**Metal-cutting band saw on a wheeled stand**

**Who needs it and why**
- Small fabricators, repair shops and school workshops cut bar and section all day, a few pieces at a time. They need square and mitred cuts without standing over the machine.
- Stock comes in lengths up to 6 m, in rooms with little space at the sides.

**Volume and maker**
- 1,200 a year.
- A general machine-tool firm. It has machining, gear cutting, grinding, sheet-metal, welding and paint shops, and suppliers of castings, forgings, mouldings, heat treatment and catalogue parts.

**Cutting**
- Round bar of 115 mm and flat bar 140 mm wide, cut square.
- Mitres to 45° one way and 60° the other.
- Three blade speeds; slowest 30 m/min or less, fastest 45 m/min or more, on 50 and 60 Hz.
- Takes the stock blade, 1635 x 12.7 x 0.64 mm, tensioned to as much as 140 MPa.
- Feeds by itself at a rate the user sets, and switches off at the end of the cut.
- Opens 40° or more for loading and stays at any height.

**Holding the work**
- 2,000 N of grip from 100 N at the handle.
- Up to 300 N of stock rests on the machine.

**Size and place**
- At most 1050 x 600 x 1200 mm, closed, and 100 kg.
- One person can move it about the shop.
- Stands free on a 10° slope at every mitre setting.
- Indoors, among chips and cutting oil; both are caught under the cut.

**Safety**
- 230 V single phase; electrical equipment to EN 60204-1, with no restart after a power cut.
- Blade covered except where it cuts.

The designer's answer:

**What the brief comes down to**

- Blade section: 12.7 x 0.64 = 8.1 mm². At 140 MPa a strand pulls 1,140 N, so a wheel's shaft carries 2,280 N. I expect to run at about 600 N a strand.
- Sawing takes roughly 100 N of blade pull. At 60 m/min that is 100 W at the blade, so a 0.37 kW motor leaves room for worm losses.
- Blade speeds of 24 to 60 m/min need a total reduction of about 17 to 42 from 1725 rpm.

**1. Turn the head, not the bar**

A swivelling vise is simpler, but a 6 m bar held at its middle and turned 60° swings its end 2.6 m sideways. Here the vise stays and the head turns, from -45° to +60°. The head pivots on a 20 mm ring beside the fixed jaw, close to the cut. For mitres to the left the vise moves to the base's front holes.

**2. Lean the blade wheels 50°**

The teeth must point down, but the returning strand must clear a long bar.
- Wheels lying flat put that strand behind the cut at bar height, so no long bar passes.
- Wheels standing upright clear it, but the blade must twist 90° before each guide.
- At 50° the return strand runs 188 x sin 50° = 144 mm above the cut. At 40° it would run at 121 mm, leaving 8 mm over a 115 mm bar for half the band, its guard and clearance, as the middle of the cutting strand stops 2.5 mm above the vise bed.

The wheels are 187 mm. With 150 mm wheels the strand would be only 115 mm up at the same lean. The stock blade then sets the centres: (1635 - π x 187.6) / 2 = 523 mm. The idler slides 10 mm in and 2.5 mm out from its drawn place at 524 mm.

Two roller guides stand the band upright, 143 and 115 mm from the wheel axes. Each has two rollers that pinch the band, one on an eccentric stud, and a third behind it.

**3. One hollow iron casting for the bow**

The bow holds both wheels, the guides, the gearbox and the motor hinge in line. A welded frame would need a separate oil-tight box and machining after welding. Grey iron with 6 mm walls gives all of these in one piece, and its weight feeds the blade. A 128 mm bar passes about 4 mm under the beam and its cover.

**4. Belt steps before a worm**

Belts alone would need an 850 mm pulley against a 50 mm one for the fastest speed. A 27:1 worm does the fixed part and three belt steps the rest:
- 80/50: 1725 x 1.6 / 27 x π x 0.1876 = 60 m/min
- 65/66: 37 m/min
- 51/80: 24 m/min

The output shaft runs in two 6202 bearings 39 mm apart, with the blade 22.5 mm outside the first. At full tension the blade alone puts 2,280 x 61.5 / 39 = 3,600 N on that bearing, against a static rating of 3,750 N. To keep the overhang that short, the drive wheel's hub reaches into the bearing cover.

**5. Gravity feed through an oil cylinder**

A balance spring sets the feed force, but it neither limits the speed nor holds the bow at any height. A bought 28 x 90 mm cylinder with needle, check and shut-off valves does both. From closed to 45° its pins move from 217.9 to 301.5 mm apart, 84 mm of its stroke. A stop screw ends the descent with the teeth 3.85 mm below the vise bed, and a trip presses the OFF button.

**6. Screw vise**

A left-hand Tr16x4 screw shuts the jaws when turned clockwise. 100 N on the 40 mm handle radius gives 4 N·m, or 4,000 / (7 x 0.24) = 2,400 N at the nut. The jaws open 155 mm. The moving jaw drops from 67 to 50 mm at its rear, so that the bow comes down beside it at 60°.

**7. Stand**

Two L-shaped panels of 1.5 mm sheet bolt into a cabinet. Two wheels at one end and two levelling feet at the other are meant to let one person tip and roll the saw. A flange at the foot end takes two M10 floor studs. The pan drains into a 0.6 litre can, which two knobs hold to lugs welded under the pan.

**Making the pieces**

- *Bow, base, swivel, vise bed, pivot arm, guide arms and seats:* sand-cast grey iron. 1,200 a year pays for patterns and drill jigs. They need draft, 2 to 4 mm of stock on machined faces, and raised pads so that the cutter meets only those.
- *Jaws:* sand-cast ductile iron, as they bend under the grip.
- *Blade wheels:* cast iron, with tread and bore or bearing seat cut in one chucking so that they run true.
- *Panels, pan, oil can, covers, brackets:* laser-cut and mostly bent, with holes clear of the bends. There are too few for press dies. The corners of pan and can are welded tight.
- *Worm:* C45, induction-hardened, polished and ground on its seats. *Worm wheel:* phosphor bronze, hobbed straight. It beds in on the worm.
- *Shafts, studs, pins:* turned from bar at stock diameters where they can be.
- *Pulleys:* aluminium, turned from bar.
- *Belt cover:* vacuum-formed ABS with 3° of draft.
- *Bought:* motor, switch, cylinder, blade, belt, bearings, seals, handwheel, knobs, floor wheels, feet and fasteners.

**Order of assembly**

1. Bolt up the stand; fit the axle, wheels and feet.
2. Build swivel, scale and mitre clamp onto the base while its underside is open. Bolt base and pan to the stand.
3. Run the nut onto the lead screw from its far end, as it can't pass the plain collar. Lay both into the vise bed from below, fit handwheel and jaws, and screw the vise down.
4. On the bench, fit the bow with output shaft, worm wheel, worm, seals and lid, then slide, guides, wheels and blade.
5. Set the bow on the swivel, push in the pivot rod and pin the cylinder.
6. Hang the motor; fit belt tray, pulleys, belt, belt cover and blade cover. Screw the oil can under the pan.
7. Wire it, set stop and trip, test the earth, make a trial cut.

**Check against the brief**

| Target | Verdict |
|---|---|
| 115 mm round, 140 mm flat | Met: 128 mm round, 155 mm opening |
| Mitres 45° and 60° | Met: the head turns from -46° to 61° between its stops; the vise must be moved for left mitres |
| Three speeds, 30 or less to 45 or more | Met: 24 to 60 m/min at 60 Hz, 20 to 50 at 50 Hz |
| Stock blade, 140 MPa | The blade fits: the centres adjust from 514 to 526.5 mm. Full tension is to be tested: the most loaded bearing is at 3,600 of 3,750 N before the worm wheel's push is added. That sum and the output shaft's fatigue must be worked out first; if either fails, shaft and bearing must grow |
| Own feed, switches off | To be tested; the trip needs setting to about a third of a turn |
| Opens 40°, stays put | Met: 45°, held by the shut-off valve |
| 2,000 N of grip | **Missed.** The short jaw cocks on its slide. I estimate 1,600 N on low work and 800 N on a 128 mm bar, where the cut needs about 700 N. The jaw needs a longer slide, and the bed more length to bring a larger handwheel out clear of the bow; both are to be worked out for 2,000 N |
| 300 N of stock | To be tested |
| 1050 x 600 x 1200 mm, 100 kg | Met as drawn: 940 x 511 x 1077 mm, 90 kg. The longer bed and wider stance have 110 mm of length, 89 mm of width and 10 kg to grow in |
| Moved by one person | To be tested. The model has no handle at the foot end; one must be added, and the force to lift there worked out |
| Free on a 10° slope | **Missed for mitres.** Estimated 14° set square, but 6 to 9° swivelled with the bow up. For mitre work it is bolted down. Feet and floor wheels must stand wider apart, by a spread to be worked out for 10° at every mitre, within 600 mm. The floor wheels have no brake: whether the feet keep the saw from rolling, bow up and wheels downhill, is to be tested |
| Chips and oil caught | Met: at 60° the cut reaches 159 mm sideways from the head's pivot; the pan reaches 197 mm. Oil leaves it by a 36 mm drain for the can, which must be emptied before the saw is tipped and rolled |
| EN 60204-1, no restart | To be tested; a two-pole no-volt switch is fitted |
| Blade covered | **Missed beside the bar.** Wheels and return strand are covered, but for the gaps that the guides and the tension slide need. In a square cut, though, 49 mm of blade is bare between the drive-side guide and the bar, and 91 mm beyond a 20 mm bar with the other guide slid fully in. Both guides need guards that reach to the bar, and the gaps must be checked for a finger's reach. A round hole fixes the drive-side guide at the rear: in a slot, slid 20 mm forward, it would bare up to 23 mm of blade. The price is that it can't be brought those 20 mm closer to the bar |

Two faults at the handwheel stay open. With the bow down, the handwheel's rim is about 11 mm from the blade cover, so the vise is worked with the bow raised. A larger wheel, which would add grip, has little room there. The sinking bow can trap a hand at the rim; the longer bed must end that too.

**Next**

The model that follows lacks these changes; all of them hold up its release.

1. Redraw the vise and measure its grip.
2. Settle the stance and the handle, then tilt the saw to prove it.
3. Draw the blade guards at the guides.
4. Work out the output shaft and its bearings at full tension.

design.py (build123d, millimetres) builds the pieces and their assembly, and ends with product, the parts list, where each made piece names the folder of its shop programs. Part 1 of 4:

FILE: design.py
"""Swivel-head metal-cutting band saw for 128 mm bar, on a wheeled cabinet stand."""
from collections import namedtuple
from functools import cache
from math import acos, asin, atan, atan2, cos, degrees, hypot, pi, radians, sin, sqrt, tan

from build123d import *


UP, DOWN, LEFT, RIGHT, FRONT, BACK = (0, 0, 1), (0, 0, -1), (-1, 0, 0), (1, 0, 0), (0, -1, 0), (0, 1, 0)
PITCH = {4: 0.7, 5: 0.8, 6: 1, 8: 1.25, 10: 1.5, 12: 1.75, 16: 4}  # metric coarse; 16 is Tr16x4
Holes = namedtuple("Holes", "mouths way d depth kind point chamfer", defaults=["drill", 140, 0])  # drill, tap, ream, bore or spot; way points out
Cut = namedtuple("Cut", "x y z r way", defaults=[0, UP])  # a milled face or pocket with corners of radius r
STOCK, DRAFT = 2, 2  # on castings
WELD_HOLE = {8: 10.5, 10: 12.5}  # takes the centring collar of a weld nut DIN 929


def polar(r, angle):
    return r * cos(radians(angle)), r * sin(radians(angle))


# ---- Stand
STAND_L, STAND_W, STAND_BOTTOM, STAND_TOP = 475, 320, 28, 566.5
SHEET, BEND_R, STAND_FLANGE, SEAM, SEAM_FLANGE = 1.5, 2, 36, 47, 32
SEAM_X, SEAM_Y, SEAM_Z = STAND_L / 2 - SEAM, STAND_W / 2 - 19, (80, 297, 514)  # bolts
PANEL_END = Plane((STAND_L / 2, 0, 0), x_dir=FRONT, z_dir=LEFT)
BOLT_X, BOLT_Y = 217, 141  # base bolts and feet
FOOT_PLATE, FOOT_T, BACKING_T = 36, 4, 4  # corner plates for the feet and behind the axle bracket
FOOT_Z = STAND_BOTTOM + SHEET + BEND_R
ANCHOR_X, ANCHOR_Y, ANCHOR_FLANGE = STAND_L / 2 + 18, (-30, 110), (-50, 130)  # holes for two M10 floor studs at the foot end
PAN_X, PAN_L, PAN_W, PAN_SIDE, PAN_FLARE = -27, 594, 394, 32, 55
DRAIN = (-255, -100, 36)  # in the open end of the pan, clear of base and stand
CAN_L, CAN_W, CAN_H, CAN_EAR, CAN_KNOB_Y = 76, 90, 100, 29, 64  # the oil can, under the drain
CAN_LUG_W, CAN_LUG_H = 20, 10
CAN_LUG_HOLE = Holes([(0, 0, -CAN_LUG_H)], DOWN, 6, CAN_LUG_H + 3, "tap")
BRACKET_T, BRACKET_TOP, BRACKET_LOW, BRACKET_SLOPE, BRACKET_RUN, BRACKET_W = 2, 132, 20, 40, 104, (290, 400)
ROOF = Plane(Pos(0, 0, BRACKET_TOP) * Rot(0, BRACKET_SLOPE, 0) * Rot(180, 0, 0))
BRACKET_BOLTS = [(y, z) for y in (-126, 126) for z in (50, 88)]
AXLE_X, AXLE_D, AXLE_SEAT, AXLE_HALF, CASTER_D, CASTER_W = 305, 16, 12, 218, 100, 28
AXLE_CLIP = AXLE_HALF + CASTER_W + 5.6
AXLE = [(AXLE_SEAT - 0.1, -AXLE_CLIP - 4, -AXLE_HALF), (AXLE_D, -AXLE_HALF, AXLE_HALF), (AXLE_SEAT - 0.1, AXLE_HALF, AXLE_CLIP + 4)]

# ---- Base
BASE_L, BASE_W, BASE_BOTTOM, BASE_EAR, BASE_DECK, BASE_TOP, BASE_WALL, BASE_DRAFT = 474, 336, STAND_TOP + SHEET, 586, 638, 642, 7, 8
SWIVEL_X, LAND_R, CLAMP_R, CLAMP_ANGLE, MITRE, CLAMP_SLOT = -50, 131, 120, -37, (-45, 60), 11
SWING = (MITRE[0] - 1, MITRE[1] + 1)  # a degree past the scale at each end
SLOT_ENDS = (CLAMP_ANGLE + SWING[0] - 1, CLAMP_ANGLE + SWING[1] + 1)  # the bolt's square neck stops a degree short of them
SCALE_R, RING_D, RING_BORE, RING_SUNK = (136, 154), 20, 12.5, 8
RIVETS = [polar(141, CLAMP_ANGLE + a) for a in (MITRE[0] - 4, sum(MITRE) / 2, MITRE[1] + 4)]
BED_Y, BED_EAR_X = 60, -97
BASE_HOLES = {
    "bolt seats": Holes([(x, y, BASE_EAR + 4) for x in (-BOLT_X, BOLT_X) for y in (-BOLT_Y, BOLT_Y)], UP, 22, 4, "spot"),
    "bolts": Holes([(x, y, BASE_EAR) for x in (-BOLT_X, BOLT_X) for y in (-BOLT_Y, BOLT_Y)], UP, 12, 22),
    "ring": Holes([(SWIVEL_X, 0, BASE_TOP)], UP, RING_D, RING_SUNK, "bore"),
    "swivel": Holes([(SWIVEL_X, 0, BASE_TOP - RING_SUNK)], UP, 12, 26, "tap"),
    "vise": Holes([(BED_EAR_X, y, BASE_TOP) for y in (0, 2 * BED_Y, -2 * BED_Y)], UP, 8, 24, "tap"),  # the third is for left mitres
    "rivets": Holes([(SWIVEL_X + x, y, BASE_DECK) for x, y in RIVETS], UP, 3.1, 9)}

# ---- Swivel, about its centre on the base
PIVOT_X, PIVOT_Z, PIVOT_D = 219, 728, 16
EAR_X, EAR_Z, EAR_R, EAR_FRONT, EAR_REAR = PIVOT_X - SWIVEL_X, PIVOT_Z - BASE_TOP, 16, -35.3, 124
SWIVEL_T, SWIVEL_BOSS, SWIVEL_FRONT, POST, POST_H, STOP_Z = 16, 26, -64, (92, -44), 80, 24
CLAMP, FIXTURE = polar(CLAMP_R, CLAMP_ANGLE), [(50, 0), (150, 20), (235, 0), (235, 70)]  # holes that hold it on the mill
SWIVEL_CUTS = {
    "nose": Cut((-22, 22), (-22, 22), (SWIVEL_BOSS, 32), 10),
    "clamp": Cut((76, 132), (-104, -59), (SWIVEL_BOSS, 32), 10),
    "post": Cut((POST[0] - 16, POST[0] + 16), (POST[1] - 16, POST[1] + 16), (POST_H, POST_H + 4), 10),
    "front ear": Cut((EAR_X - 40, EAR_X + 40), (EAR_FRONT - 22, EAR_FRONT), (EAR_Z - 24, EAR_Z + 18), 10),
    "rear ear": Cut((EAR_X - 40, EAR_X + 40), (EAR_REAR, EAR_REAR + 22), (EAR_Z - 24, EAR_Z + 18), 10),
    "front": Cut((132, 310), (SWIVEL_FRONT - 5, SWIVEL_FRONT), (-12, 50), 10, FRONT)}
SWIVEL_HOLES = {
    "ring": Holes([(0, 0, SWIVEL_BOSS)], UP, RING_D, 29, "ream"),
    "clamp": Holes([(*CLAMP, SWIVEL_BOSS)], UP, 10.5, 29),
    "fixture": Holes([(*p, -STOCK) for p in FIXTURE], DOWN, 8, SWIVEL_T + 5),
    "fixture seats": Holes([(*p, -STOCK) for p in FIXTURE], DOWN, 16, 6, point=118),
    "pointer": Holes([(*polar(137, CLAMP_ANGLE), SWIVEL_BOSS)], UP, 4, 9, "tap"),
    "stop": Holes([(*POST, POST_H)], UP, 10, 32, "tap"),
    "cylinder seat": Holes([(154, SWIVEL_FRONT, 20)], FRONT, 10, 10, "spot"),  # the pin's shoulder bears in it
    "cylinder": Holes([(154, SWIVEL_FRONT + 10, 20)], FRONT, 8, 15, "tap"),
    "earth": Holes([(186, SWIVEL_FRONT, 14)], FRONT, 5, 10, "tap"),
    "switch": Holes([(x, SWIVEL_FRONT, 23) for x in (215, 275)], FRONT, 6, 13, "tap"),
    "pivot": Holes([(EAR_X, EAR_FRONT, EAR_Z)], FRONT, PIVOT_D, EAR_REAR - EAR_FRONT + 3, "ream")}
RING = [(RING_D - 0.04, 0, RING_SUNK + SWIVEL_BOSS + 0.1)]

# ---- Vise; the bed lies about y = 0 and stands on z = 0
BED_X, BED_H, BED_W, BED_WIDE, BED_DECK, BED_END = (-398, -69), 71.5, 60, 84, 12, 14
SCREW_Z, SCREW_D, SCREW_THREAD, SCREW_RELIEF, JOURNAL_D, JOURNAL_L, SLOT_W = 34, 16, (84, 280), (11, 8), 12, 50, 16  # lead screw Tr16x4 LH
THRUST_D, THRUST_W = 26, 9  # thrust ball bearing 51101
HANDWHEEL_D, HANDLE_R, HANDWHEEL_SCREW = 95, 40, 14
JAW_X, JAW_OPEN, JAW_BOLT, JAW_W, JAW_H, NUT_L, NUT_W = -134, 155, 42, 80, 67, 40, 28
JAW_STEP_Y, JAW_STEP_H = (7, 14), 50  # the moving jaw's rear corner is lower, so that the bow passes it at 60 degrees
FIXED_T, FIXED_W, FIXED_Z, STOP_ROD_X, STOP_ROD_Z, STOP_ROD_D, STOP_ROD_L = 12, 96, (44, 138), -124, 52, 12, 217
BED_CUTS = {
    "track": Cut((BED_X[0] + 30, BED_X[1] - BED_END - 4), (-16, 16), (BED_H - BED_DECK - 4, BED_H - BED_DECK), 10, DOWN),
    "inner end": Cut((BED_X[0] + BED_END, BED_X[0] + 45), (-21, 21), (-STOCK, SCREW_Z + 14), 8, DOWN),
    "passage": Cut((BED_X[1] - BED_END - 10, BED_X[1] + 14), (-9, 9), (-STOCK, FIXED_Z[0]), 8, DOWN),  # the lead screw is laid in from below with its nut on
    "outer end": Cut((BED_X[0] - 24, BED_X[0]), (-45, 45), (SCREW_Z - 16, BED_H), 10),
    "slot": Cut((BED_X[1] - JAW_OPEN - JAW_BOLT - NUT_L / 2 - 4.3, BED_X[1] - 17), (-SLOT_W / 2, SLOT_W / 2), (BED_H - BED_DECK - 1, BED_H), 5),
    "jaw seat": Cut((BED_X[1], BED_X[1] + 24), (-58, 58), (FIXED_Z[0] - 0.5, BED_H), 10)}
BED_HOLES = {
    "ear seats": Holes([(BED_EAR_X, y, 17) for y in (-BED_Y, BED_Y)], UP, 17, 3, "spot"),
    "ears": Holes([(BED_EAR_X, y, 14) for y in (-BED_Y, BED_Y)], UP, 9, 18),
    "journal": Holes([(BED_X[0], 0, SCREW_Z)], LEFT, JOURNAL_D, BED_END + 3, "ream"),
    "jaw": Holes([(BED_X[1], y, 57) for y in (-29, 0, 29)], RIGHT, 8, 21, "tap"),
    "stop rod": Holes([(STOP_ROD_X, -BED_WIDE / 2 - 2, STOP_ROD_Z)], FRONT, STOP_ROD_D + 0.1, 15, point=118),
    "rod screw": Holes([(STOP_ROD_X, -32, BED_H)], UP, 6, 15, "tap"),
    "lock": Holes([(-322, -BED_W / 2 - (BED_H - 21) * tan(radians(DRAFT)), 21)], (0, -cos(radians(DRAFT)), sin(radians(DRAFT))), 8, 11, "tap")}
# Journal, plain collar, thread relief, thread and run-out
LEAD_SCREW = [(JOURNAL_D - 0.05, -JOURNAL_L, 0), (SCREW_D, 0, SCREW_THREAD[0] - SCREW_RELIEF[1]), (SCREW_RELIEF[0], SCREW_THREAD[0] - SCREW_RELIEF[1], SCREW_THREAD[0]),
              (SCREW_D, *SCREW_THREAD), (SCREW_RELIEF[0], SCREW_THREAD[1], SCREW_THREAD[1] + SCREW_RELIEF[1])]
STOP_ROD = [(STOP_ROD_D, 0, STOP_ROD_L)]
LEAD_FLAT = Cut((JOURNAL_D / 2 - 1, JOURNAL_D), (-14, 14), (-42, -32), 0, RIGHT)
NUT_Z = (SCREW_Z - 14, BED_H - BED_DECK - 0.15, BED_H + 0.1)  # underside, shoulder and tongue
NUT_CUTS = [Cut((-30, 30), sorted((s * (SLOT_W - 0.1) / 2, s * 22)), NUT_Z[1:]) for s in (-1, 1)]
NUT_HOLES = {"screw": Holes([(NUT_L / 2, 0, SCREW_Z)], RIGHT, SCREW_D, NUT_L + 8, "tap"), "jaw": Holes([(0, 0, NUT_Z[2])], UP, 8, 16, "tap")}
JAW_HOLES = {"seat": Holes([(-JAW_BOLT, 0, 19)], UP, 18, 4, "spot"), "bolt": Holes([(-JAW_BOLT, 0, 15)], UP, 8.5, 19)}
FIXED_HOLES = Holes([(y, z, FIXED_T) for _, y, z in BED_HOLES["jaw"].mouths], UP, 9, FIXED_T + 3)
LENGTH_STOP_T, LOCK_T, LOCK_CRANK = 16, 4, 22
LENGTH_STOP_HOLES = {"rod": Holes([(0, 0, LENGTH_STOP_T)], UP, STOP_ROD_D + 0.1, 19), "screw": Holes([(-15, 0, LENGTH_STOP_T / 2)], LEFT, 6, 12, "tap")}

# ---- Bow. x runs along the blade from under the pivot, y lies in the plane of the wheels, z along their axes.
LIFT, LIFT_MAX, TILT, PIVOT_OVER_BLADE = 13, 45, 50, 12  # the bow's lift as it stands and at most, and the lean of the wheels
UPRIGHT = Rot(-TILT, 0, 0)  # the frame of the cut, within the bow
WHEEL_D, BLADE_W, BLADE_T, TOOTH = 187, 12.7, 0.64, 25.4 / 14
DRIVE_X, CENTRES, WHEEL_Y = -100, 524, (WHEEL_D + BLADE_T) / 2
IDLER_X = DRIVE_X - CENTRES
RIM, FACE, DECK, WALL, BOW_DRAFT, BOW_BACK, BLADE_COVER_T = -12, 58, 64, 6, 4, 205, 1.2
NOSE, THROAT, TAIL, BOW_Y, BEAM_Y = IDLER_X - 112, (IDLER_X + 116, DRIVE_X - 112), DRIVE_X + 110, (-24, 204), 138
BOW_OUTLINE = [(NOSE, BOW_Y[0], 24), (THROAT[0], BOW_Y[0], 12), (THROAT[0], BEAM_Y, 12), (THROAT[1], BEAM_Y, 12), (THROAT[1], 45, 12), (TAIL, 45, 12),
               (TAIL, 140, 12), (26, 165, 14), (26, BOW_Y[1], 12), (NOSE + 72, BOW_Y[1], 30), (NOSE, 146, 30)]
# The bow is hollow from behind
BOW_HOLLOW = [(NOSE + WALL, BOW_Y[0] + WALL, 18), (THROAT[0] - WALL, BOW_Y[0] + WALL, 10), (THROAT[0] - WALL, BEAM_Y + WALL, 18), (THROAT[1] + WALL, BEAM_Y + WALL, 18),
              (THROAT[1] + WALL, 20, 10), (TAIL - WALL, 20, 10), (TAIL - WALL, 148, 20), (-24, 176, 10), (-24, BOW_Y[1] - WALL, 10), (NOSE + 74, BOW_Y[1] - WALL, 24), (NOSE + WALL, 143, 24)]
SHROUD = [(-165, -14.5), (-39, -14.5), (9, 55.5), (9, 70), (0.5, 70), (0.5, 58), (-43.5, -6), (-165, -6)]  # the wall round the drive wheel, at its root
RIB_T, RIB_Y = 8, (BEAM_Y - 6, 175)  # two ribs carry the throat's walls across the beam and shut the wheels in
WING_OUT, WING_IN, WING_LOW, WING_X = -51, -40.5, -14, (-191, 42)
GEARBOX_X, GEARBOX_Y, GEARBOX_TOP, GASKET_T, LID_T = (-164, -36), (52, 140), 116, 1, 2
LID_SCREWS = [(x, y) for x in (-156, -44) for y in (60, 132)]
MODULE, TEETH, WORM_D, WORM_L, GEAR_W, WORM_Z = 2, 27, 22, 38, 16, 86
LEAD_ANGLE = degrees(asin(MODULE / WORM_D))
WORM_LEAD, GEAR_D = pi * MODULE / cos(radians(LEAD_ANGLE)), MODULE * TEETH / cos(radians(LEAD_ANGLE))
WORM_X = DRIVE_X - (WORM_D + GEAR_D) / 2
BEARING_D, BEARING_W, SHAFT_D, SEAL_W, BOSS_D, COVER_T, BUSH_L = 35, 11, 15, 7, 58, 3, 2  # bearings 6202-2RS and seals 15 x 35 x 7
# Each seal lies outside its pair of bearings and carries no load; the bearings have END_PLAY between shoulder and cover or circlip
OUTPUT_Z, OUTPUT_SPAN, SEAL_TOP, WORM_SPACER, END_PLAY = 17, 39, 76, 27, 0.2
OUTPUT_STACK, WORM_STACK = OUTPUT_SPAN + BEARING_W, WORM_SPACER + 2 * BEARING_W
CIRCLIP_D, CIRCLIP_GROOVE, CIRCLIP_T, CIRCLIP_DEPTH = 37, 1.6, 1.5, 9  # DIN 472 for a bore of 35
WORM_BORE = CIRCLIP_DEPTH + CIRCLIP_T + WORM_STACK + END_PLAY
COVER_BORE, COVER_SCREWS = 28, [polar(22, a) for a in (90, 210, 330)]
SLIDE_Z, SLIDE_X, SLIDE_W, SLIDE_TRAVEL, TAKE_UP, NUT_BLOCK_X, TENSION_Z = (50, 60, 68, 75), (-41, 28), (26, 40, 22), 10, 2.5, -29, 30
STRIP_X, STRIP_Y, STRIP_T, TENSION_FACE = (-42, 34), 27, 4, NOSE - 1
GUIDE_X, SEAT_BACK, SEAT_SCREW, GUIDE_TRAVEL = (-481, -215), -32, 43, 60
ARM_Y, ARM_HEAD_Z = SEAT_SCREW * sin(radians(TILT)), SEAT_SCREW * cos(radians(TILT))
ARM_TOP, ARM_W, ARM_T, ARM_L, ARM_SCREW = 50, 24, 12, 112, 86
KNOB_X, CLAMP_X = GUIDE_X[0] + SEAT_BACK - ARM_SCREW, GUIDE_X[1] - SEAT_BACK + ARM_SCREW
HINGE_X, HINGE_Z, HINGE_Y, PLATE_LEAN = 6, 83, (2, 17, 178, 194), 23
PLATE_Y = (HINGE_Y[1] + 1, HINGE_Y[2])  # the motor plate lies against the rear ear and has play at the front one
PLATE = Pos(HINGE_X, 0, HINGE_Z) * Rot(0, -PLATE_LEAN, 0)  # the motor plate's frame, within the bow
PLATE_T, PLATE_FACE, JACK_TIP, MOTOR_AXIS, MOTOR_D, MOTOR_Y = 4, 16, (-30, 156, 25), (104.9, 62), 156, (8, 202)
MOTOR_BOLTS = [(MOTOR_Y[1] - y, MOTOR_AXIS[1] + z) for y in (146.05, 69.85) for z in (-61.9, 61.9)]  # foot of frame NEMA 56
MOTOR_X, _, MOTOR_Z = (PLATE * Pos(MOTOR_AXIS[0], 0, MOTOR_AXIS[1])).position
ROD_WAY = tuple(Plane(UPRIGHT).y_dir)
BOW_CUTS = {
    "gearbox": Cut((GEARBOX_X[0] - 12, GEARBOX_X[1] + 12), (GEARBOX_Y[0] - 10, GEARBOX_Y[1] + 10), (GEARBOX_TOP, GEARBOX_TOP + STOCK)),
    "seal boss": Cut((DRIVE_X - 28, DRIVE_X + 28), (WHEEL_Y - 28, WHEEL_Y + 28), (SEAL_TOP, SEAL_TOP + STOCK), 20),
    "slide pad": Cut((IDLER_X - 62, IDLER_X + 54), (WHEEL_Y - 44, WHEEL_Y + 44), (SLIDE_Z[2], SLIDE_Z[2] + STOCK)),
    "slideway": Cut((IDLER_X - 64, IDLER_X + 56), (WHEEL_Y - SLIDE_W[1] / 2, WHEEL_Y + SLIDE_W[1] / 2), SLIDE_Z[1:3], 5),
    "window": Cut((IDLER_X + SLIDE_X[0] - 6, IDLER_X + SLIDE_X[1] + SLIDE_TRAVEL + 2), (WHEEL_Y - 14, WHEEL_Y + 14), (FACE - WALL - 1, SLIDE_Z[1]), 5),
    "knob land": Cut((KNOB_X - 24, KNOB_X + GUIDE_TRAVEL + 24), (ARM_Y - 22, ARM_Y + 22), (DECK, DECK + STOCK), 10),
    "knob slot": Cut((KNOB_X - 5.2, KNOB_X + GUIDE_TRAVEL + 5.2), (ARM_Y - 5.2, ARM_Y + 5.2), (ARM_TOP - 1, DECK), 5.2),
    "screw land": Cut((CLAMP_X - 20, CLAMP_X + 20), (ARM_Y - 16, ARM_Y + 13), (DECK + 1, DECK + 1 + STOCK), 10),
    "tension face": Cut((TENSION_FACE - 22, TENSION_FACE), (WHEEL_Y - 30, WHEEL_Y + 30), (TENSION_Z - 13, 50), 10),
    **{f"ear {k}": Cut((HINGE_X - 30, HINGE_X + 30), sorted((y, y + 22 * side)), (HINGE_Z - 15, HINGE_Z + 17), 10)
       for k, (y, side) in enumerate(zip(HINGE_Y, (-1, 1, -1, 1)))},
    "idler groove": Cut((KNOB_X - 40, THROAT[0] + 14), (ARM_Y - ARM_W / 2, ARM_Y + ARM_W / 2), (ARM_TOP - 4, ARM_TOP), 8, DOWN),
    "drive groove": Cut((-202, CLAMP_X + 40), (ARM_Y - ARM_W / 2, ARM_Y + ARM_W / 2), (ARM_TOP - 4, ARM_TOP), 8, DOWN),
    "output boss": Cut((DRIVE_X - 36, DRIVE_X + 36), (WHEEL_Y - 36, WHEEL_Y + 36), (OUTPUT_Z - STOCK, OUTPUT_Z), 8, DOWN),
    "worm boss": Cut((WORM_X - 42, WORM_X + 42), (BOW_BACK, BOW_BACK + 6), (RIM - 10, WORM_Z + 40), 0, BACK),
    "arm pad": Cut((-34, 36), (BOW_BACK, BOW_BACK + 6), (RIM - 10, FACE + 6), 0, BACK)}

BOW_HOLES = {
    "lid": Holes([(x, y, GEARBOX_TOP) for x, y in LID_SCREWS], UP, 6, 14, "tap"),
    "strips": Holes([(IDLER_X + x, WHEEL_Y + y, SLIDE_Z[2]) for x in STRIP_X for y in (-STRIP_Y, STRIP_Y)], UP, 6, 18.5, "tap"),
    "output passage": Holes([(DRIVE_X, WHEEL_Y, OUTPUT_Z)], DOWN, 30, OUTPUT_STACK + 4, "spot"),
    "output": Holes([(DRIVE_X, WHEEL_Y, OUTPUT_Z)], DOWN, BEARING_D, OUTPUT_STACK + END_PLAY, "bore", chamfer=0.5),
    "seal": Holes([(DRIVE_X, WHEEL_Y, SEAL_TOP)], UP, BEARING_D, SEAL_W, "bore", chamfer=0.5),
    "output cover": Holes([(DRIVE_X + x, WHEEL_Y - y, OUTPUT_Z) for x, y in COVER_SCREWS], DOWN, 4, 9, "tap"),
    "blade cover": Holes([(NOSE + 11, -11, RIM), (NOSE + 11, 138, RIM)], DOWN, 6, 13, "tap"),
    "cover knob": Holes([(THROAT[1] + 14, 170, RIM), (-45, 190, RIM)], DOWN, 6, 13, "tap"),
    "worm passage": Holes([(WORM_X, BOW_BACK, WORM_Z)], BACK, 30, WORM_BORE + 28, "spot"),
    "worm": Holes([(WORM_X, BOW_BACK, WORM_Z)], BACK, BEARING_D, WORM_BORE, "bore", chamfer=0.5),
    "worm cover": Holes([(WORM_X + x, BOW_BACK, WORM_Z - y) for x, y in COVER_SCREWS], BACK, 4, 9, "tap"),
    "tray": Holes([(WORM_X + x, BOW_BACK, WORM_Z - 35) for x in (-12, 12)], BACK, 5, 14, "tap"),
    "arm": Holes([(0, BOW_BACK, z) for z in (12, 38)], BACK, 8, 18, "tap"),
    "pivot seat": Holes([tuple((UPRIGHT * Pos(0, EAR_FRONT - 0.2 + 3, PIVOT_OVER_BLADE)).position)], ROD_WAY, 33, 3, "spot"),
    "pivot": Holes([tuple((UPRIGHT * Pos(0, EAR_FRONT - 0.2, PIVOT_OVER_BLADE)).position)], ROD_WAY, PIVOT_D, 20, "ream"),
    "tension": Holes([(TENSION_FACE, WHEEL_Y, TENSION_Z)], LEFT, 10.5, 14),
    "front hinge": Holes([(HINGE_X, HINGE_Y[0], HINGE_Z)], FRONT, 10.5, 21),
    "rear hinge": Holes([(HINGE_X, HINGE_Y[3], HINGE_Z)], BACK, 10.5, 21),
    "lock": Holes([(-541, BOW_Y[0] + (4 - RIM) * tan(radians(BOW_DRAFT)), 4)], (0, -cos(radians(BOW_DRAFT)), sin(radians(BOW_DRAFT))), 6, WALL + 3, "tap"),
    "fixture": Holes([(-16, 110, FACE)], UP, 8, WALL + 3),
    "drive guide": Holes([(CLAMP_X, ARM_Y, DECK + 1)], UP, 10.5, DECK + 1 - ARM_TOP + 3),  # round, so that the guide can't slide forward and bare the blade
    "cable clip": Holes([tuple((UPRIGHT * Pos(31, WING_OUT, 30)).position)], tuple(-Vector(ROD_WAY)), 6, 18, "tap"),
    "trip": Holes([tuple((UPRIGHT * Pos(-62, WING_OUT, 8)).position)], tuple(-Vector(ROD_WAY)), 6, 14, "tap")}
PIVOT_ARM_Y, PIVOT_ARM_T, PIVOT_ARM_W = 150, 12, 40
PIVOT_ROD = [(PIVOT_D - 0.04, WING_OUT - 1, PIVOT_ARM_Y + PIVOT_ARM_T)]
PIVOT_FLAT = Cut((PIVOT_D / 2 - 1, PIVOT_D), (-16, 16), (134, 146), 0, RIGHT)
PIVOT_ARM_CUT = Cut((-32, 32), (BOW_BACK - 4, BOW_BACK), (RIM - 4, 62), 10, FRONT)
PIVOT_ARM_HOLES = {
    "bolts": Holes([(0, BOW_BACK + PIVOT_ARM_T, z) for _, _, z in BOW_HOLES["arm"].mouths], BACK, 9, PIVOT_ARM_T + 4),
    "seat": Holes([tuple((UPRIGHT * Pos(0, EAR_REAR + 0.2 - 4, PIVOT_OVER_BLADE)).position)], tuple(-Vector(ROD_WAY)), 39, 4, "spot"),
    "rod": Holes([tuple((UPRIGHT * Pos(0, EAR_REAR + 0.2, PIVOT_OVER_BLADE)).position)], tuple(-Vector(ROD_WAY)), PIVOT_D, 41, "ream"),
    "screw": Holes([tuple((UPRIGHT * Pos(18, 140, PIVOT_OVER_BLADE)).position)], RIGHT, 8, 14, "tap")}

# ---- Wheels, shafts and pulleys, each along its z
HUB_D, HUB_Z, FLANGE_D, FLANGE_Z, IDLER_BORE = 52, (-5, 19), 193, (BLADE_W / 2 + 0.05, 10), 30
DRIVE_HUB_D, DRIVE_HUB_TOP = 26, OUTPUT_Z - BUSH_L  # it reaches into the bearing cover, so that the bearing lies near the blade
KEY, KEYWAY, KEY_Z, GEAR_KEY_Z = 5, 2.3, (HUB_Z[0], DRIVE_HUB_TOP), (WORM_Z - 6, WORM_Z + 19)  # DIN 6885
GEAR_HUB_D, GEAR_TOP, CLIP_Z = 28, 21, HUB_Z[0] - 1.35
SLIP_D, PRESS_D, COLLAR_D = SHAFT_D - 0.02, SHAFT_D + 0.01, 19  # f7 under hubs and seals, k6 under bearings
OUTPUT_SHAFT = [(SLIP_D, CLIP_Z - 3, OUTPUT_Z), (PRESS_D, OUTPUT_Z, OUTPUT_Z + BEARING_W), (COLLAR_D, OUTPUT_Z + BEARING_W, OUTPUT_Z + OUTPUT_SPAN),
                (PRESS_D, OUTPUT_Z + OUTPUT_SPAN, OUTPUT_Z + OUTPUT_STACK), (SLIP_D, OUTPUT_Z + OUTPUT_STACK, WORM_Z + GEAR_TOP + 4)]
KEY_SEATS = [Cut((SHAFT_D / 2 - 3, SHAFT_D / 2), (-KEY / 2, KEY / 2), z, KEY / 2, RIGHT) for z in ((CLIP_Z - 8, KEY_Z[1]), GEAR_KEY_Z)]
GEAR_CLIP_D, GEAR_CLIP_GROOVE, GEAR_CLIP_T = 14.3, 1.1, 1  # DIN 471 for a shaft of 15, one on each side of the worm wheel
GEAR_CLIPS = (WORM_Z - GEAR_W / 2 - GEAR_CLIP_T, WORM_Z + GEAR_TOP + END_PLAY)
IDLER_SEAT = BEARING_D - 0.02  # N7
SPIGOT_D, SPIGOT_L, HEEL_X, HEEL, TRACKING_X = 16, 5, (-17, -12), 0.5, 20  # the shaft's flange rocks either way on a heel of the slide, against the tracking screw
IDLER_SHAFT = [(SHAFT_D - 0.01, HUB_Z[0] + 0.3, HUB_Z[0] + 2 * BEARING_W), (20, HUB_Z[0] + 2 * BEARING_W, 42), (48, 42, SLIDE_Z[0]), (SPIGOT_D, SLIDE_Z[0], SLIDE_Z[0] + SPIGOT_L)]
IDLER_FLAT = Cut((-26, HEEL_X[0]), (-32, 32), (36, 56), 0, LEFT)
IDLER_HOLES = {"top": Holes([(0, 0, IDLER_SHAFT[-1][2])], UP, 8, 17, "tap"), "end": Holes([(0, 0, IDLER_SHAFT[0][1])], DOWN, 6, 13, "tap")}
PULLEY_Y, PULLEY_HUB_D, PULLEY_HUB_L, STEP_W, BELT_W, GROOVE_ANGLE = BOW_BACK + 5, 34, 12, 13, 8.5, 17  # ISO 4183, section Z, 50 to 80 across
MOTOR_STEPS, WORM_STEPS = (80, 65, 51), (50, 66, 80)  # 60, 37 and 24 m/min at 1725 rpm
MOTOR_SHAFT_D, MOTOR_SHAFT_L, MOTOR_KEY, MOTOR_KEY_L = 15.875, 47.6, 4.76, 34.9  # shaft of frame NEMA 56
PULLEY_L = PULLEY_HUB_L + 3 * STEP_W
PULLEY_SCREW = Holes([(PULLEY_HUB_D / 2, 0, PULLEY_HUB_L / 2)], RIGHT, 6, 12, "tap")
WORM_SEAT = BOW_BACK - WORM_BORE + END_PLAY - WHEEL_Y
WORM_SHAFT = [(WORM_D + 2 * MODULE, -WORM_L / 2, WORM_L / 2), (WORM_D - 2.5 * MODULE - 0.5, WORM_L / 2, WORM_L / 2 + 10), (COLLAR_D, WORM_L / 2 + 10, WORM_SEAT),
              (PRESS_D, WORM_SEAT, WORM_SEAT + BEARING_W), (SLIP_D, WORM_SEAT + BEARING_W, WORM_SEAT + BEARING_W + WORM_SPACER),
              (PRESS_D, WORM_SEAT + BEARING_W + WORM_SPACER, WORM_SEAT + WORM_STACK), (SLIP_D, WORM_SEAT + WORM_STACK, PULLEY_Y + PULLEY_L - WHEEL_Y)]
WORM_FLAT = Cut((SHAFT_D / 2 - 1, SHAFT_D), (-16, 16), (PULLEY_Y - WHEEL_Y + 1, PULLEY_Y - WHEEL_Y + 11), 0, RIGHT)
WORM_GAP = WORM_LEAD / 2 + 0.2  # at the pitch line, with backlash
BELT_SPAN, BELT_ANGLE = hypot(MOTOR_X - WORM_X, MOTOR_Z - WORM_Z), degrees(atan2(MOTOR_Z - WORM_Z, MOTOR_X - WORM_X))
BELT = Pos(WORM_X, BOW_BACK, WORM_Z) * Rot(0, -BELT_ANGLE, 0) * Rot(-90, 0, 0)  # the belt's frame, within the bow
GUARD_R, GUARD_LOW, GUARD_H, GUARD_T, GUARD_DRAFT, GUARD_FLAT, TRAY_T, TAB_X = (50, 63), 5, 66, 1.8, 3, 20, 3, (16, 164)
LEAF_T, LEAF_W, KNUCKLE, KNUCKLE_D, GUARD_OPEN = 1.5, 30, (-55.5, 0, 5.5), 5, 107  # the belt cover's hinge, at its narrow end

# ---- Tension slide and blade guides
SLIDE_CUTS = {name: [Cut((SLIDE_X[0] - 12, SLIDE_X[1] + 12), sorted((s * w / 2, s * (w / 2 + 17))), z) for s in (-1, 1)] for name, w, z in (
    ("bottom", SLIDE_W[0], SLIDE_Z[:2]), ("flanks", SLIDE_W[1] - 0.1, (SLIDE_Z[1] - 0.5, SLIDE_Z[2])), ("top", SLIDE_W[2], (SLIDE_Z[2] - 0.1, SLIDE_Z[3])))}
SLIDE_HOLES = {"bolts": Holes([(x, 0, SLIDE_Z[3]) for x in (0, NUT_BLOCK_X)], UP, 8.5, 28), "tracking": Holes([(TRACKING_X, 0, SLIDE_Z[3])], UP, 8, 28, "tap"),
               "spigot": Holes([(0, 0, SLIDE_Z[0])], DOWN, SPIGOT_D + 0.2, SPIGOT_L + 1, "spot")}
SLIDE_RELIEF = Cut((HEEL_X[1], SLIDE_X[1] + 12), (-24, 24), (SLIDE_Z[0], SLIDE_Z[0] + HEEL), 0, DOWN)
BLOCK_W, BLOCK_LOW = 20, 22
BLOCK_HOLES = {"screw": Holes([(-BLOCK_W / 2, 0, TENSION_Z)], LEFT, 10, BLOCK_W + 3, "tap"), "top": Holes([(0, 0, SLIDE_Z[0])], UP, 8, 10.3, "tap")}
SPRING_D, SPRING_WIRE, SPRING_X = 16, 2, (NOSE + 9.6, IDLER_X + NUT_BLOCK_X - BLOCK_W / 2)
ROLLER_D, ROLLER_W, ROLLER_BORE, SHELF_Z, SHELF_END, SEAT_W, ECCENTRIC = 26, 8, 10, (15, 28), 22, 46, 0.8  # bearings 6000-2RS
SEAT_LOW, SEAT_PLAY = ROLLER_W + 1, 2  # the seat slides on its screw until the back roller meets the blade
ROLLER_Y, BACKER = (ROLLER_D + BLADE_T) / 2 + 0.01, (-19, 0, (BLADE_W + ROLLER_D) / 2)
PIN_L, PIN_KNURL = 40, 12  # the back roller's pin slides through its bearing, g6; only its knurled end is pressed into the seat
ROLLER_PIN = [(ROLLER_BORE + 0.01, 0, PIN_KNURL), (ROLLER_BORE - 0.01, PIN_KNURL, PIN_L)]
STUD_AF, STUD_TOP = 13, 38
STUD_SHANK, STUD_JOURNAL = [(8, SHELF_Z[0], STUD_TOP)], [(ROLLER_BORE - 0.01, -3, ROLLER_W)]
SEAT_CUTS = {
    "underside": Cut((SEAT_BACK - 10, SHELF_END + 10), (-34, 34), (SEAT_LOW - 5, SEAT_LOW), 0, DOWN),
    "spanner": Cut((-9, SHELF_END + 10), (-34, 34), (SEAT_LOW, SHELF_Z[0]), 0, DOWN),
    "screw": Cut((SEAT_BACK, SEAT_BACK + 15), (-4.25, 4.25), (SEAT_SCREW - SEAT_PLAY - 4.25, SEAT_SCREW + SEAT_PLAY + 4.25), 4.25, LEFT),
    "backer": Cut((SEAT_BACK - 8, BACKER[0] + 18), (-4.5, 4.5), (SEAT_LOW, BACKER[2] + 15), 4, DOWN),
    "top": Cut((-12, SHELF_END + 10), (-34, 34), (SHELF_Z[1], SHELF_Z[1] + 4))}
SEAT_HOLES = {
    "studs": Holes([(0, y, SHELF_Z[0]) for y in (-ROLLER_Y, ROLLER_Y)], DOWN, 8.1, 20),
    "pin": Holes([(BACKER[0], -SEAT_W / 2, BACKER[2])], FRONT, ROLLER_BORE, SEAT_W + 2, "ream"),
    "deflector": Holes([(SHELF_END, y, 21) for y in (-13, 13)], RIGHT, 5, 10, "tap")}
ARM_CUTS = {"head": Cut((0, 22), (-30, 30), (ARM_HEAD_Z - 21, ARM_TOP), 10),
            **{f"side {s}": Cut((-ARM_L - 14, 14), sorted((s * (ARM_W - 0.1) / 2, s * 34)), (ARM_TOP - 4, ARM_TOP)) for s in (-1, 1)}}
ARM_HOLES = {"clamp": Holes([(-ARM_SCREW, 0, ARM_TOP)], UP, 10, ARM_T + 3, "tap"), "seat": Holes([(0, 0, ARM_HEAD_Z)], RIGHT, 8, 17, "tap"),
             "guard": Holes([(x, 0, ARM_TOP) for x in (-28, -54)], UP, 5, ARM_T + 2, "tap")}
IDLER_GUARD = Plane((0, -9 - ARM_Y, 0), x_dir=LEFT, z_dir=BACK)
TONGUE_X, TONGUE_Y = (GUIDE_X[1] + ROLLER_D / 2 + 3, SHROUD[0][0] - 3), (-6.5, 14)  # of the blade cover, behind the drive guide's rollers

# ---- Feed cylinder and switch
LID_TOP, BRACKET_X, YOKE_T, YOKE_FOOT, YOKE_PIN = GEARBOX_TOP + GASKET_T + LID_T, LID_SCREWS[0][0], 20, 10, (-73, 160)
CYLINDER_Y, BARREL_D, BARREL_L = -84, 36, 182
YOKE_HOLES = {"feet": Holes([(BRACKET_X, y, LID_TOP) for _, y in LID_SCREWS[:2]], DOWN, 6.6, YOKE_FOOT + 2),
              "seat": Holes([tuple((UPRIGHT * Pos(BRACKET_X, *YOKE_PIN)).position)], tuple(-Vector(ROD_WAY)), 10, 8, "spot"),
              "pin": Holes([tuple((UPRIGHT * Pos(BRACKET_X, YOKE_PIN[0] + 8, YOKE_PIN[1])).position)], tuple(-Vector(ROD_WAY)), 8, 15, "tap")}
BOX_X, BOX_Y, BOX_Z, BOX_SCREWS, GLANDS = (150, 260), (-144, -71), (649, 708), [(175, -107), (235, -107)], (176, 238)
EARTH_ENTRY = (BOX_X[0], -84, 690)
TRIP, TRIP_HEAD, TRIP_SHELF, TRIP_T, BUTTON_STROKE = (-38, -90), 6, 24, 3, 3
SWITCH_WALL, TRIP_WALL = (Plane((0, y, 0), x_dir=RIGHT, z_dir=FRONT) for y in (SWIVEL_FRONT, WING_OUT))
TRIP_HOLE = Holes([(*TRIP, TRIP_SHELF + TRIP_T)], UP, 6, TRIP_T + 2, "tap")

# ---- The frames of the moving groups
SWIVEL = Pos(SWIVEL_X, 0, BASE_TOP)
BED = Pos(0, BED_Y, BASE_TOP)
BOW = Pos(PIVOT_X, 0, PIVOT_Z) * Rot(0, LIFT, 0) * Pos(0, 0, -PIVOT_OVER_BLADE) * Rot(TILT, 0, 0)
CUT = BOW * UPRIGHT
FOOT_PIN = Vector(SWIVEL_X + SWIVEL_HOLES["cylinder"].mouths[0][0], CYLINDER_Y, BASE_TOP + SWIVEL_HOLES["cylinder"].mouths[0][2])


def head_pin(lift):
    """Where the cylinder's upper pin lies with the bow lifted so far."""
    return (Pos(PIVOT_X, 0, PIVOT_Z) * Rot(0, lift, 0) * Pos(BRACKET_X, CYLINDER_Y, YOKE_PIN[1] - PIVOT_OVER_BLADE)).position


def reach(lift):
    return (head_pin(lift) - FOOT_PIN).length


# ---- Features
def outline(corners):
    """A polygon; a corner (x, y, r) is rounded."""
    clockwise = sum(a[0] * b[1] - a[1] * b[0] for a, b in zip(corners, [*corners[1:], corners[0]])) < 0
    with BuildSketch() as sketch:
        Polygon(*[c[:2] for c in corners[::-1 if clockwise else 1]], align=None)
        for x, y, r in (c for c in corners if len(c) == 3 and c[2]):
            fillet(sketch.vertices().sort_by_distance((x, y, 0))[0], r)
    return sketch.face()


def prism(face, z0, z1, draft=0, edge=0):
    """A face, or the corners of one, extruded from z0 to z1. It narrows toward z1, where its edge is rounded."""
    face = face if isinstance(face, Face) else outline(face)
    with BuildPart() as part:
        extrude(Pos(0, 0, z0) * face, abs(z1 - z0), UP, taper=draft)
        if edge:
            fillet(part.faces().sort_by(Axis.Z)[-1].edges(), edge)
        if z1 < z0:
            mirror(about=Plane.XY.offset(z0), mode=Mode.REPLACE)
    return part.part


def rectangle(x, y, r=0):
    return [(x[0], y[0], r), (x[1], y[0], r), (x[1], y[1], r), (x[0], y[1], r)]


def block(x, y, z, r=0, draft=0, edge=0):
    return prism(rectangle(x, y, r), *z, draft, edge)


def turned(profile):
    """Points (r, z), revolved about z."""
    with BuildPart() as part:
        revolve(Plane.XZ * outline(profile), Axis.Z)
    return part.part


def boss(x, y, d, z0, z1, draft=0):
    return Pos(x, y) * turned([(0, z0), (d / 2, z0), (d / 2 - abs(z1 - z0) * tan(radians(draft)), z1), (0, z1)])


def hexagon(across, z0, z1):
    return prism([polar(across / sqrt(3), a) for a in range(0, 360, 60)], z0, z1)


def ring(bore, d, length):
    return turned(rectangle((bore / 2, d / 2), (0, length)))


def steps(sizes, edge=0.5):
    """The outside of a shaft of steps (d, from, to), with both ends chamfered."""
    points = [(d / 2, z) for d, *ends in sizes for z in ends]
    (r0, z0), (r1, z1) = points[0], points[-1]
    return [(r0 - edge, z0), (r0, z0 + edge), *points[1:-1], (r1, z1 - edge), (r1 - edge, z1)]


def shaft(sizes, bore=0, edge=0.5):
    return turned([(bore / 2, sizes[0][1]), *steps(sizes, edge), (bore / 2, sizes[-1][2])])


def hull(r0, r1, span):
    """Two circles, span apart along x, and their tangents."""
    a = degrees(acos((r0 - r1) / span))
    (x0, y0), (x1, y1) = polar(r0, a), polar(r1, a)
    with BuildSketch() as sketch:
        with BuildLine():
            ThreePointArc((x0, y0), (-r0, 0), (x0, -y0))
            Line((x0, -y0), (span + x1, -y1))
            ThreePointArc((span + x1, -y1), (span + r1, 0), (span + x1, y1))
            Line((span + x1, y1), (x0, y0))
        make_face()
    return sketch.face()


def along_x(corners, x):
    """An outline (y, z), extruded from x[0] to x[1]."""
    return Plane.YZ * prism(corners, *x)


def along_y(corners, y):
    """An outline (x, z), extruded from y[0] to y[1]."""
    return Plane.XZ * prism(corners, -y[0], -y[1])


def lug(x, y, base, z, r, flare=DRAFT):
    """A cast lug, round about a hole along y at height z, with draft on all sides."""
    half = r / cos(radians(flare)) + (z - base) * tan(radians(flare))
    top = r * tan(radians(45 - flare / 2))
    with BuildPart() as part:
        add(along_y([(x - half, base), (x + half, base), (x + top, z + r, r - 0.1), (x - top, z + r, r - 0.1)], y))
        add(block((x - half - 9, x + half + 9), y, (base, z + r + 1), draft=1.5), mode=Mode.INTERSECT)
    return part.part


def blend(part, r):
    """Rounds the sharp inside corners of a casting."""
    normals = {}
    for face in part.faces():
        for edge in face.edges():
            normals.setdefault(edge, []).append(face.normal_at(edge @ 0.5))
    sharp = [(edge, n[0] - n[-1]) for edge, n in normals.items() if n[0].dot(n[-1]) < 0.9]
    return part.part.fillet(r, [edge for edge, across in sharp if part.part.is_inside(edge @ 0.5 + across * 0.2)])


def at(point, way=UP):
    return Plane(point, z_dir=way).location


def on(holes, height=0):
    """The places of the screws in these holes."""
    return [at(mouth, holes.way) * Pos(0, 0, height) for mouth in holes.mouths]


def pilot(holes):
    """The drill that comes first: its diameter and its depth to the shoulder."""
    d, depth, kind = holes[2:5]
    return {"tap": (round(d - PITCH.get(d, 0), 1), depth + 1.5 * PITCH.get(d, 0) + 0.2), "ream": (round(d - 0.3, 1), depth + 1)}.get(kind, (d, depth))


def machined(*features):
    """What the tools take away for these holes and cuts."""
    solids = []
    for f in features:
        if isinstance(f, Holes):
            d, depth = pilot(f)
            tip = 0 if f.kind in ("bore", "spot") else d / 2 / tan(radians(f.point / 2))
            side = [(f.d / 2, -f.depth), (d / 2, -f.depth)] if d != f.d else []
            mouth = [(f.d / 2 + f.chamfer + 1, 1), (f.d / 2, -f.chamfer)] if f.chamfer else [(f.d / 2, 1)]
            tool = turned([(0, 1), *mouth, *side, (d / 2, -depth), (0, -depth - tip)])
            solids += [place * tool for place in on(f)]
        else:
            r = max(f.r - 0.001, 0)
            solids.append(along_x(rectangle(f.y, f.z, r), f.x) if f.way[0] else along_y(rectangle(f.x, f.z, r), f.y) if f.way[1] else block(f.x, f.y, f.z, r))
    return solids


def sheet(plane, corners, t, holes=()):
    """A flat wall on a plane, with holes (x, y, d)."""
    with BuildPart() as part:
        add(prism(corners, 0, t))
        for x, y, d in holes:
            add(boss(x, y, d, -1, t + 1), mode=Mode.SUBTRACT)
    return plane * part.part


def fold(plane, start, end, angle, t, r):
    """A bend on the left of the edge start-end of a wall, upward if positive, and the plane of the next wall."""
    edge = Vector(end) - Vector(start)
    place = plane.location * Pos(*start) * Rot(0, 0, degrees(atan2(edge.Y, edge.X)))
    centre = Pos(0, 0, t + r if angle > 0 else -r)
    with BuildPart() as bend:
        revolve(Plane.XZ * outline(rectangle((0, edge.length), (0, t))), Axis(centre.position, RIGHT if angle > 0 else LEFT), abs(angle))
    return place * bend.part, Plane(place * centre * Rot(angle, 0, 0) * centre.inverse())


def within(plane, *point):
    return tuple(plane.to_local_coords(Vector(point)))[:2]


def flange(plane, start, end, angle, width, t, r, holes=(), corner=0):
    """A bend and a rectangular wall beyond it, with holes (x, y, z, d) in the piece's coordinates."""
    bend, wall = fold(plane, start, end, angle, t, r)
    length = (Vector(end) - Vector(start)).length
    return [bend, sheet(wall, [(0, 0), (length, 0), (length, width, corner), (0, width, corner)], t, [(*within(wall, *h[:3]), h[3]) for h in holes])]

# ---- Stand
def stand_panel(end_holes=(), anchors=()):
    """An end wall and a long wall, with a short return round the other corner. A flange with anchor holes turns outward."""
    t, r, b = SHEET, BEND_R, SHEET + BEND_R
    half, low, high, lip = STAND_W / 2 - b, STAND_BOTTOM + b, STAND_TOP - b, STAND_FLANGE - b
    height, long, short = high - low, STAND_L - SEAM - 2 * b, SEAM - 2 * b
    with BuildPart() as part:
        add(sheet(PANEL_END, rectangle((-half, half), (low, high)), t, end_holes))
        add(flange(PANEL_END, (3 - half, high), (half - 3, high), 90, lip, t, r, [(BOLT_X, y, STAND_TOP, WELD_HOLE[10]) for y in (-BOLT_Y, BOLT_Y)]))
        if anchors:
            add(flange(PANEL_END, (ANCHOR_FLANGE[1], low), (ANCHOR_FLANGE[0], low), -90, lip, t, r, anchors, 10))
        else:
            add(flange(PANEL_END, (half - 3, low), (3 - half, low), 90, lip, t, r))
        bend, side = fold(PANEL_END, (half, high), (half, low), 90, t, r)
        add([bend, sheet(side, rectangle((0, height), (0, long)), t)])
        add(flange(side, (0, lip + 2), (0, long - 3), 90, lip, t, r))
        add(flange(side, (height, long - 3), (height, lip + 2), 90, lip, t, r))
        add(flange(side, (3, long), (height - 3, long), 90, SEAM_FLANGE - b, t, r, [(-SEAM_X, -SEAM_Y, z, 9) for z in SEAM_Z]))
        bend, back = fold(PANEL_END, (-half, low), (-half, high), 90, t, r)
        add([bend, sheet(back, rectangle((0, height), (0, short)), t)])
        add(flange(back, (3, short), (height - 3, short), 90, SEAM_FLANGE - b, t, r, [(SEAM_X, SEAM_Y, z, 9) for z in SEAM_Z]))
    return part.part


def make_front_panel():
    return stand_panel([(y, z, 9) for y, z in BRACKET_BOLTS])


def make_rear_panel():
    return stand_panel(anchors=[(ANCHOR_X, -y, STAND_BOTTOM, 11) for y in ANCHOR_Y])


def make_foot_plate():
    """About the inside corner of the stand."""
    hole = STAND_L / 2 - SHEET - BOLT_X, STAND_W / 2 - SHEET - BOLT_Y
    return sheet(Plane.XY, [(0, 0, BEND_R), (FOOT_PLATE, 0), (FOOT_PLATE, FOOT_PLATE, 12), (0, FOOT_PLATE)], FOOT_T, [(*hole, WELD_HOLE[10])])


def make_backing_plate():
    """Leads the axle's load into the corner and the rim of the stand."""
    return sheet(Plane.XY, rectangle((-29, 29), (FOOT_Z + 1, 106), 4), BACKING_T, [(0, z, 9) for _, z in BRACKET_BOLTS[:2]])


def make_chip_pan():
    corners = [(-PAN_L / 2, -PAN_W / 2), (-PAN_L / 2, PAN_W / 2), (PAN_L / 2, PAN_W / 2), (PAN_L / 2, -PAN_W / 2)]
    bolts = [(x - PAN_X, y, 12) for x, y, _ in BASE_HOLES["bolts"].mouths]
    far = BEND_R * sin(radians(PAN_FLARE)) + PAN_SIDE * cos(radians(PAN_FLARE)) - 0.3  # the mitres close to a narrow seam
    with BuildPart() as part:
        add(sheet(Plane.XY, corners, SHEET, [*bolts, DRAIN]))
        for start, end in zip(corners, corners[1:] + corners[:1]):
            bend, wall = fold(Plane.XY, start, end, PAN_FLARE, SHEET, BEND_R)
            length = (Vector(end) - Vector(start)).length
            add([bend, sheet(wall, [(0, 0), (length, 0), (length + far, PAN_SIDE), (-far, PAN_SIDE)], SHEET)])
    return part.part


def make_can_lug():
    """Sawn from flat bar and welded under the pan, whose floor needs no hole for it."""
    with BuildPart() as part:
        add(block((-CAN_LUG_W / 2, CAN_LUG_W / 2), (-CAN_LUG_W / 2, CAN_LUG_W / 2), (-CAN_LUG_H, 0)))
        add(machined(CAN_LUG_HOLE), mode=Mode.SUBTRACT)
    return part.part


def make_oil_can():
    """Folded from one blank, with its corners welded tight. Its ears lie under the lugs, at z = 0."""
    t, r, b, x, y = SHEET, BEND_R, SHEET + BEND_R, CAN_L / 2, CAN_W / 2
    with BuildPart() as part:
        add(block((-x, x), (-y, y), (-b, -CAN_H), edge=b))
        add(block((t - x, x - t), (t - y, y - t), (1, t - CAN_H), edge=r), mode=Mode.SUBTRACT)
        for s, along, inward in ((1, RIGHT, FRONT), (-1, LEFT, BACK)):
            wall = Plane((0, s * y, -b), x_dir=along, z_dir=inward)
            add(flange(wall, (-16, 0), (16, 0), -90, CAN_EAR, t, r, [(0, s * CAN_KNOB_Y, 0, 7)], 4))
    return part.part


@cache
def axle_bracket():
    """A sloping roof with two gussets, and the x at which their flanges lie on the stand."""
    t, r, (narrow, wide) = BRACKET_T, BEND_R, (w / 2 for w in BRACKET_W)
    skew = atan((wide - narrow) / (BRACKET_RUN * cos(radians(BRACKET_SLOPE))))
    angle = degrees(acos(-sin(skew) * sin(radians(BRACKET_SLOPE))))
    with BuildPart() as part:
        add(sheet(ROOF, [(0, -narrow), (BRACKET_RUN, -wide), (BRACKET_RUN, wide), (0, narrow)], t))
        for edge in (((0, narrow), (BRACKET_RUN, wide)), ((BRACKET_RUN, -wide), (0, -narrow))):
            bend, gusset = fold(ROOF, *edge, angle, t, r)
            rear, fore = sorted((gusset.origin, gusset.origin + gusset.x_dir * hypot(BRACKET_RUN, wide - narrow)), key=lambda p: p.X)
            along = (fore - rear) / (fore.X - rear.X)
            top, low = (within(gusset, rear.X - 5, rear.Y - 5 * along.Y, z) for z in (104, BRACKET_LOW))
            add([bend, sheet(gusset, [within(gusset, *rear), within(gusset, *fore), (*within(gusset, fore.X, fore.Y, BRACKET_LOW), 4), low, top], t)])
            ends = (low, top) if rear.Y > 0 else (top, low)
            side = [(0, y, z, 9) for y, z in BRACKET_BOLTS if y * rear.Y > 0]
            add(flange(gusset, *ends, 90 - degrees(skew), 40, t, r, side, 4))
            stand = fold(gusset, *ends, 90 - degrees(skew), t, r)[1].origin.X
            hole = gusset.origin + gusset.z_dir * t / 2
            centre = hole + along * (stand + AXLE_X - STAND_L / 2 - hole.X)
            with BuildSketch(Plane((centre.X, centre.Y, CASTER_D / 2), (along.X, along.Y, 0), gusset.z_dir)):
                SlotOverall(AXLE_D / cos(skew) + t * tan(skew) + 0.4, AXLE_D + 0.2)
            extrude(amount=t, both=True, mode=Mode.SUBTRACT)
    return part.part, stand


def make_axle_bracket():
    part, stand = axle_bracket()
    return Compound(part.moved(Pos(-stand, 0, 0)).solids())


def make_apron():
    """Closes the bracket in front of the axle; welded on, as the punch can't bend it between the gussets"""
    return sheet(Plane.XY, rectangle((-BRACKET_W[1] / 2, BRACKET_W[1] / 2), (BRACKET_LOW, ROOF.from_local_coords((BRACKET_RUN, 0)).Z + 1), 1), BRACKET_T)


def clip_groove(d, z, width):
    return Pos(0, 0, z) * ring(d, d + 9, width)


def make_axle():
    with BuildPart() as part:
        add(shaft(AXLE))
        add([clip_groove(10, z, 1.25) for z in (AXLE_CLIP, -AXLE_CLIP - 1.25)], mode=Mode.SUBTRACT)
    return part.part


# ---- Base and swivel
def arc_band(r0, r1, a0, a1):
    with BuildSketch() as sketch:
        with BuildLine():
            inner, outer = (CenterArc((0, 0), r, a0, a1 - a0) for r in (r0, r1))
            Line(inner @ 0, outer @ 0)
            Line(inner @ 1, outer @ 1)
        make_face()
    return sketch.face()


def base_hollow():
    wx, wy, nx, ny = BASE_L / 2 - BASE_WALL, BASE_W / 2 - BASE_WALL, BOLT_X - 22, BOLT_Y - 22
    quarter = [(wx, ny, 14), (nx, ny, 8), (nx, wy, 14)]
    return [(sx * px, sy * py, r) for sx, sy in ((1, 1), (-1, 1), (-1, -1), (1, -1)) for px, py, r in quarter[::sx * sy]]


@cache
def base_casting():
    x, y, low = BASE_L / 2, BASE_W / 2, BASE_BOTTOM - STOCK
    with BuildPart() as part:
        add(block((-x, x), (-y, y), (low, BASE_DECK), 18, BASE_DRAFT, 4))
        for sx in (-1, 1):
            for sy in (-1, 1):
                add(block(sorted((sx * (BOLT_X - 17), sx * (x + 30))), sorted((sy * (BOLT_Y - 17), sy * (y + 30))), (BASE_DECK + 1, BASE_EAR + STOCK), 16, 3, 3), mode=Mode.SUBTRACT)
        add(prism(base_hollow(), low, BASE_DECK - BASE_WALL, BASE_DRAFT, 4), mode=Mode.SUBTRACT)
        add(prism([(-192, -LAND_R, 8), (SWIVEL_X + LAND_R, -LAND_R, LAND_R - 0.1), (SWIVEL_X + LAND_R, LAND_R, LAND_R - 0.1), (-192, LAND_R, 8)], BASE_DECK, BASE_TOP + STOCK, 5))
        add(boss(SWIVEL_X, 0, 42, BASE_DECK - 2, BASE_TOP - 30, 5))
        add([boss(bx, by, 26, BASE_DECK - 2, BASE_TOP - 20, 5) for bx, by, _ in BASE_HOLES["vise"].mouths])
    return blend(part, 3)


def make_base():
    with BuildPart() as part:
        add(base_casting())
        split(bisect_by=Plane.XY.offset(BASE_BOTTOM))
        split(bisect_by=Plane.XY.offset(BASE_TOP), keep=Keep.BOTTOM)
        add(machined(*BASE_HOLES.values()), mode=Mode.SUBTRACT)
        with BuildSketch(SWIVEL):
            SlotArc(Edge.make_circle(CLAMP_R, start_angle=SLOT_ENDS[0], end_angle=SLOT_ENDS[1]), CLAMP_SLOT)
        extrude(amount=-13, mode=Mode.SUBTRACT)
    return part.part


def ticks():
    """The scale's marks, one to a degree: their angles and inner radii. They run in from the rim, outside the swivel's arm."""
    return [(CLAMP_ANGLE + a, SCALE_R[1] - (14 if a % 15 == 0 else 10 if a % 5 == 0 else 7.5)) for a in range(MITRE[0], MITRE[1] + 1)]


def scale_blank():
    return sheet(Plane.XY, arc_band(*SCALE_R, CLAMP_ANGLE + MITRE[0] - 7, CLAMP_ANGLE + MITRE[1] + 7), 1, [(x, y, 3.1) for x, y in RIVETS])
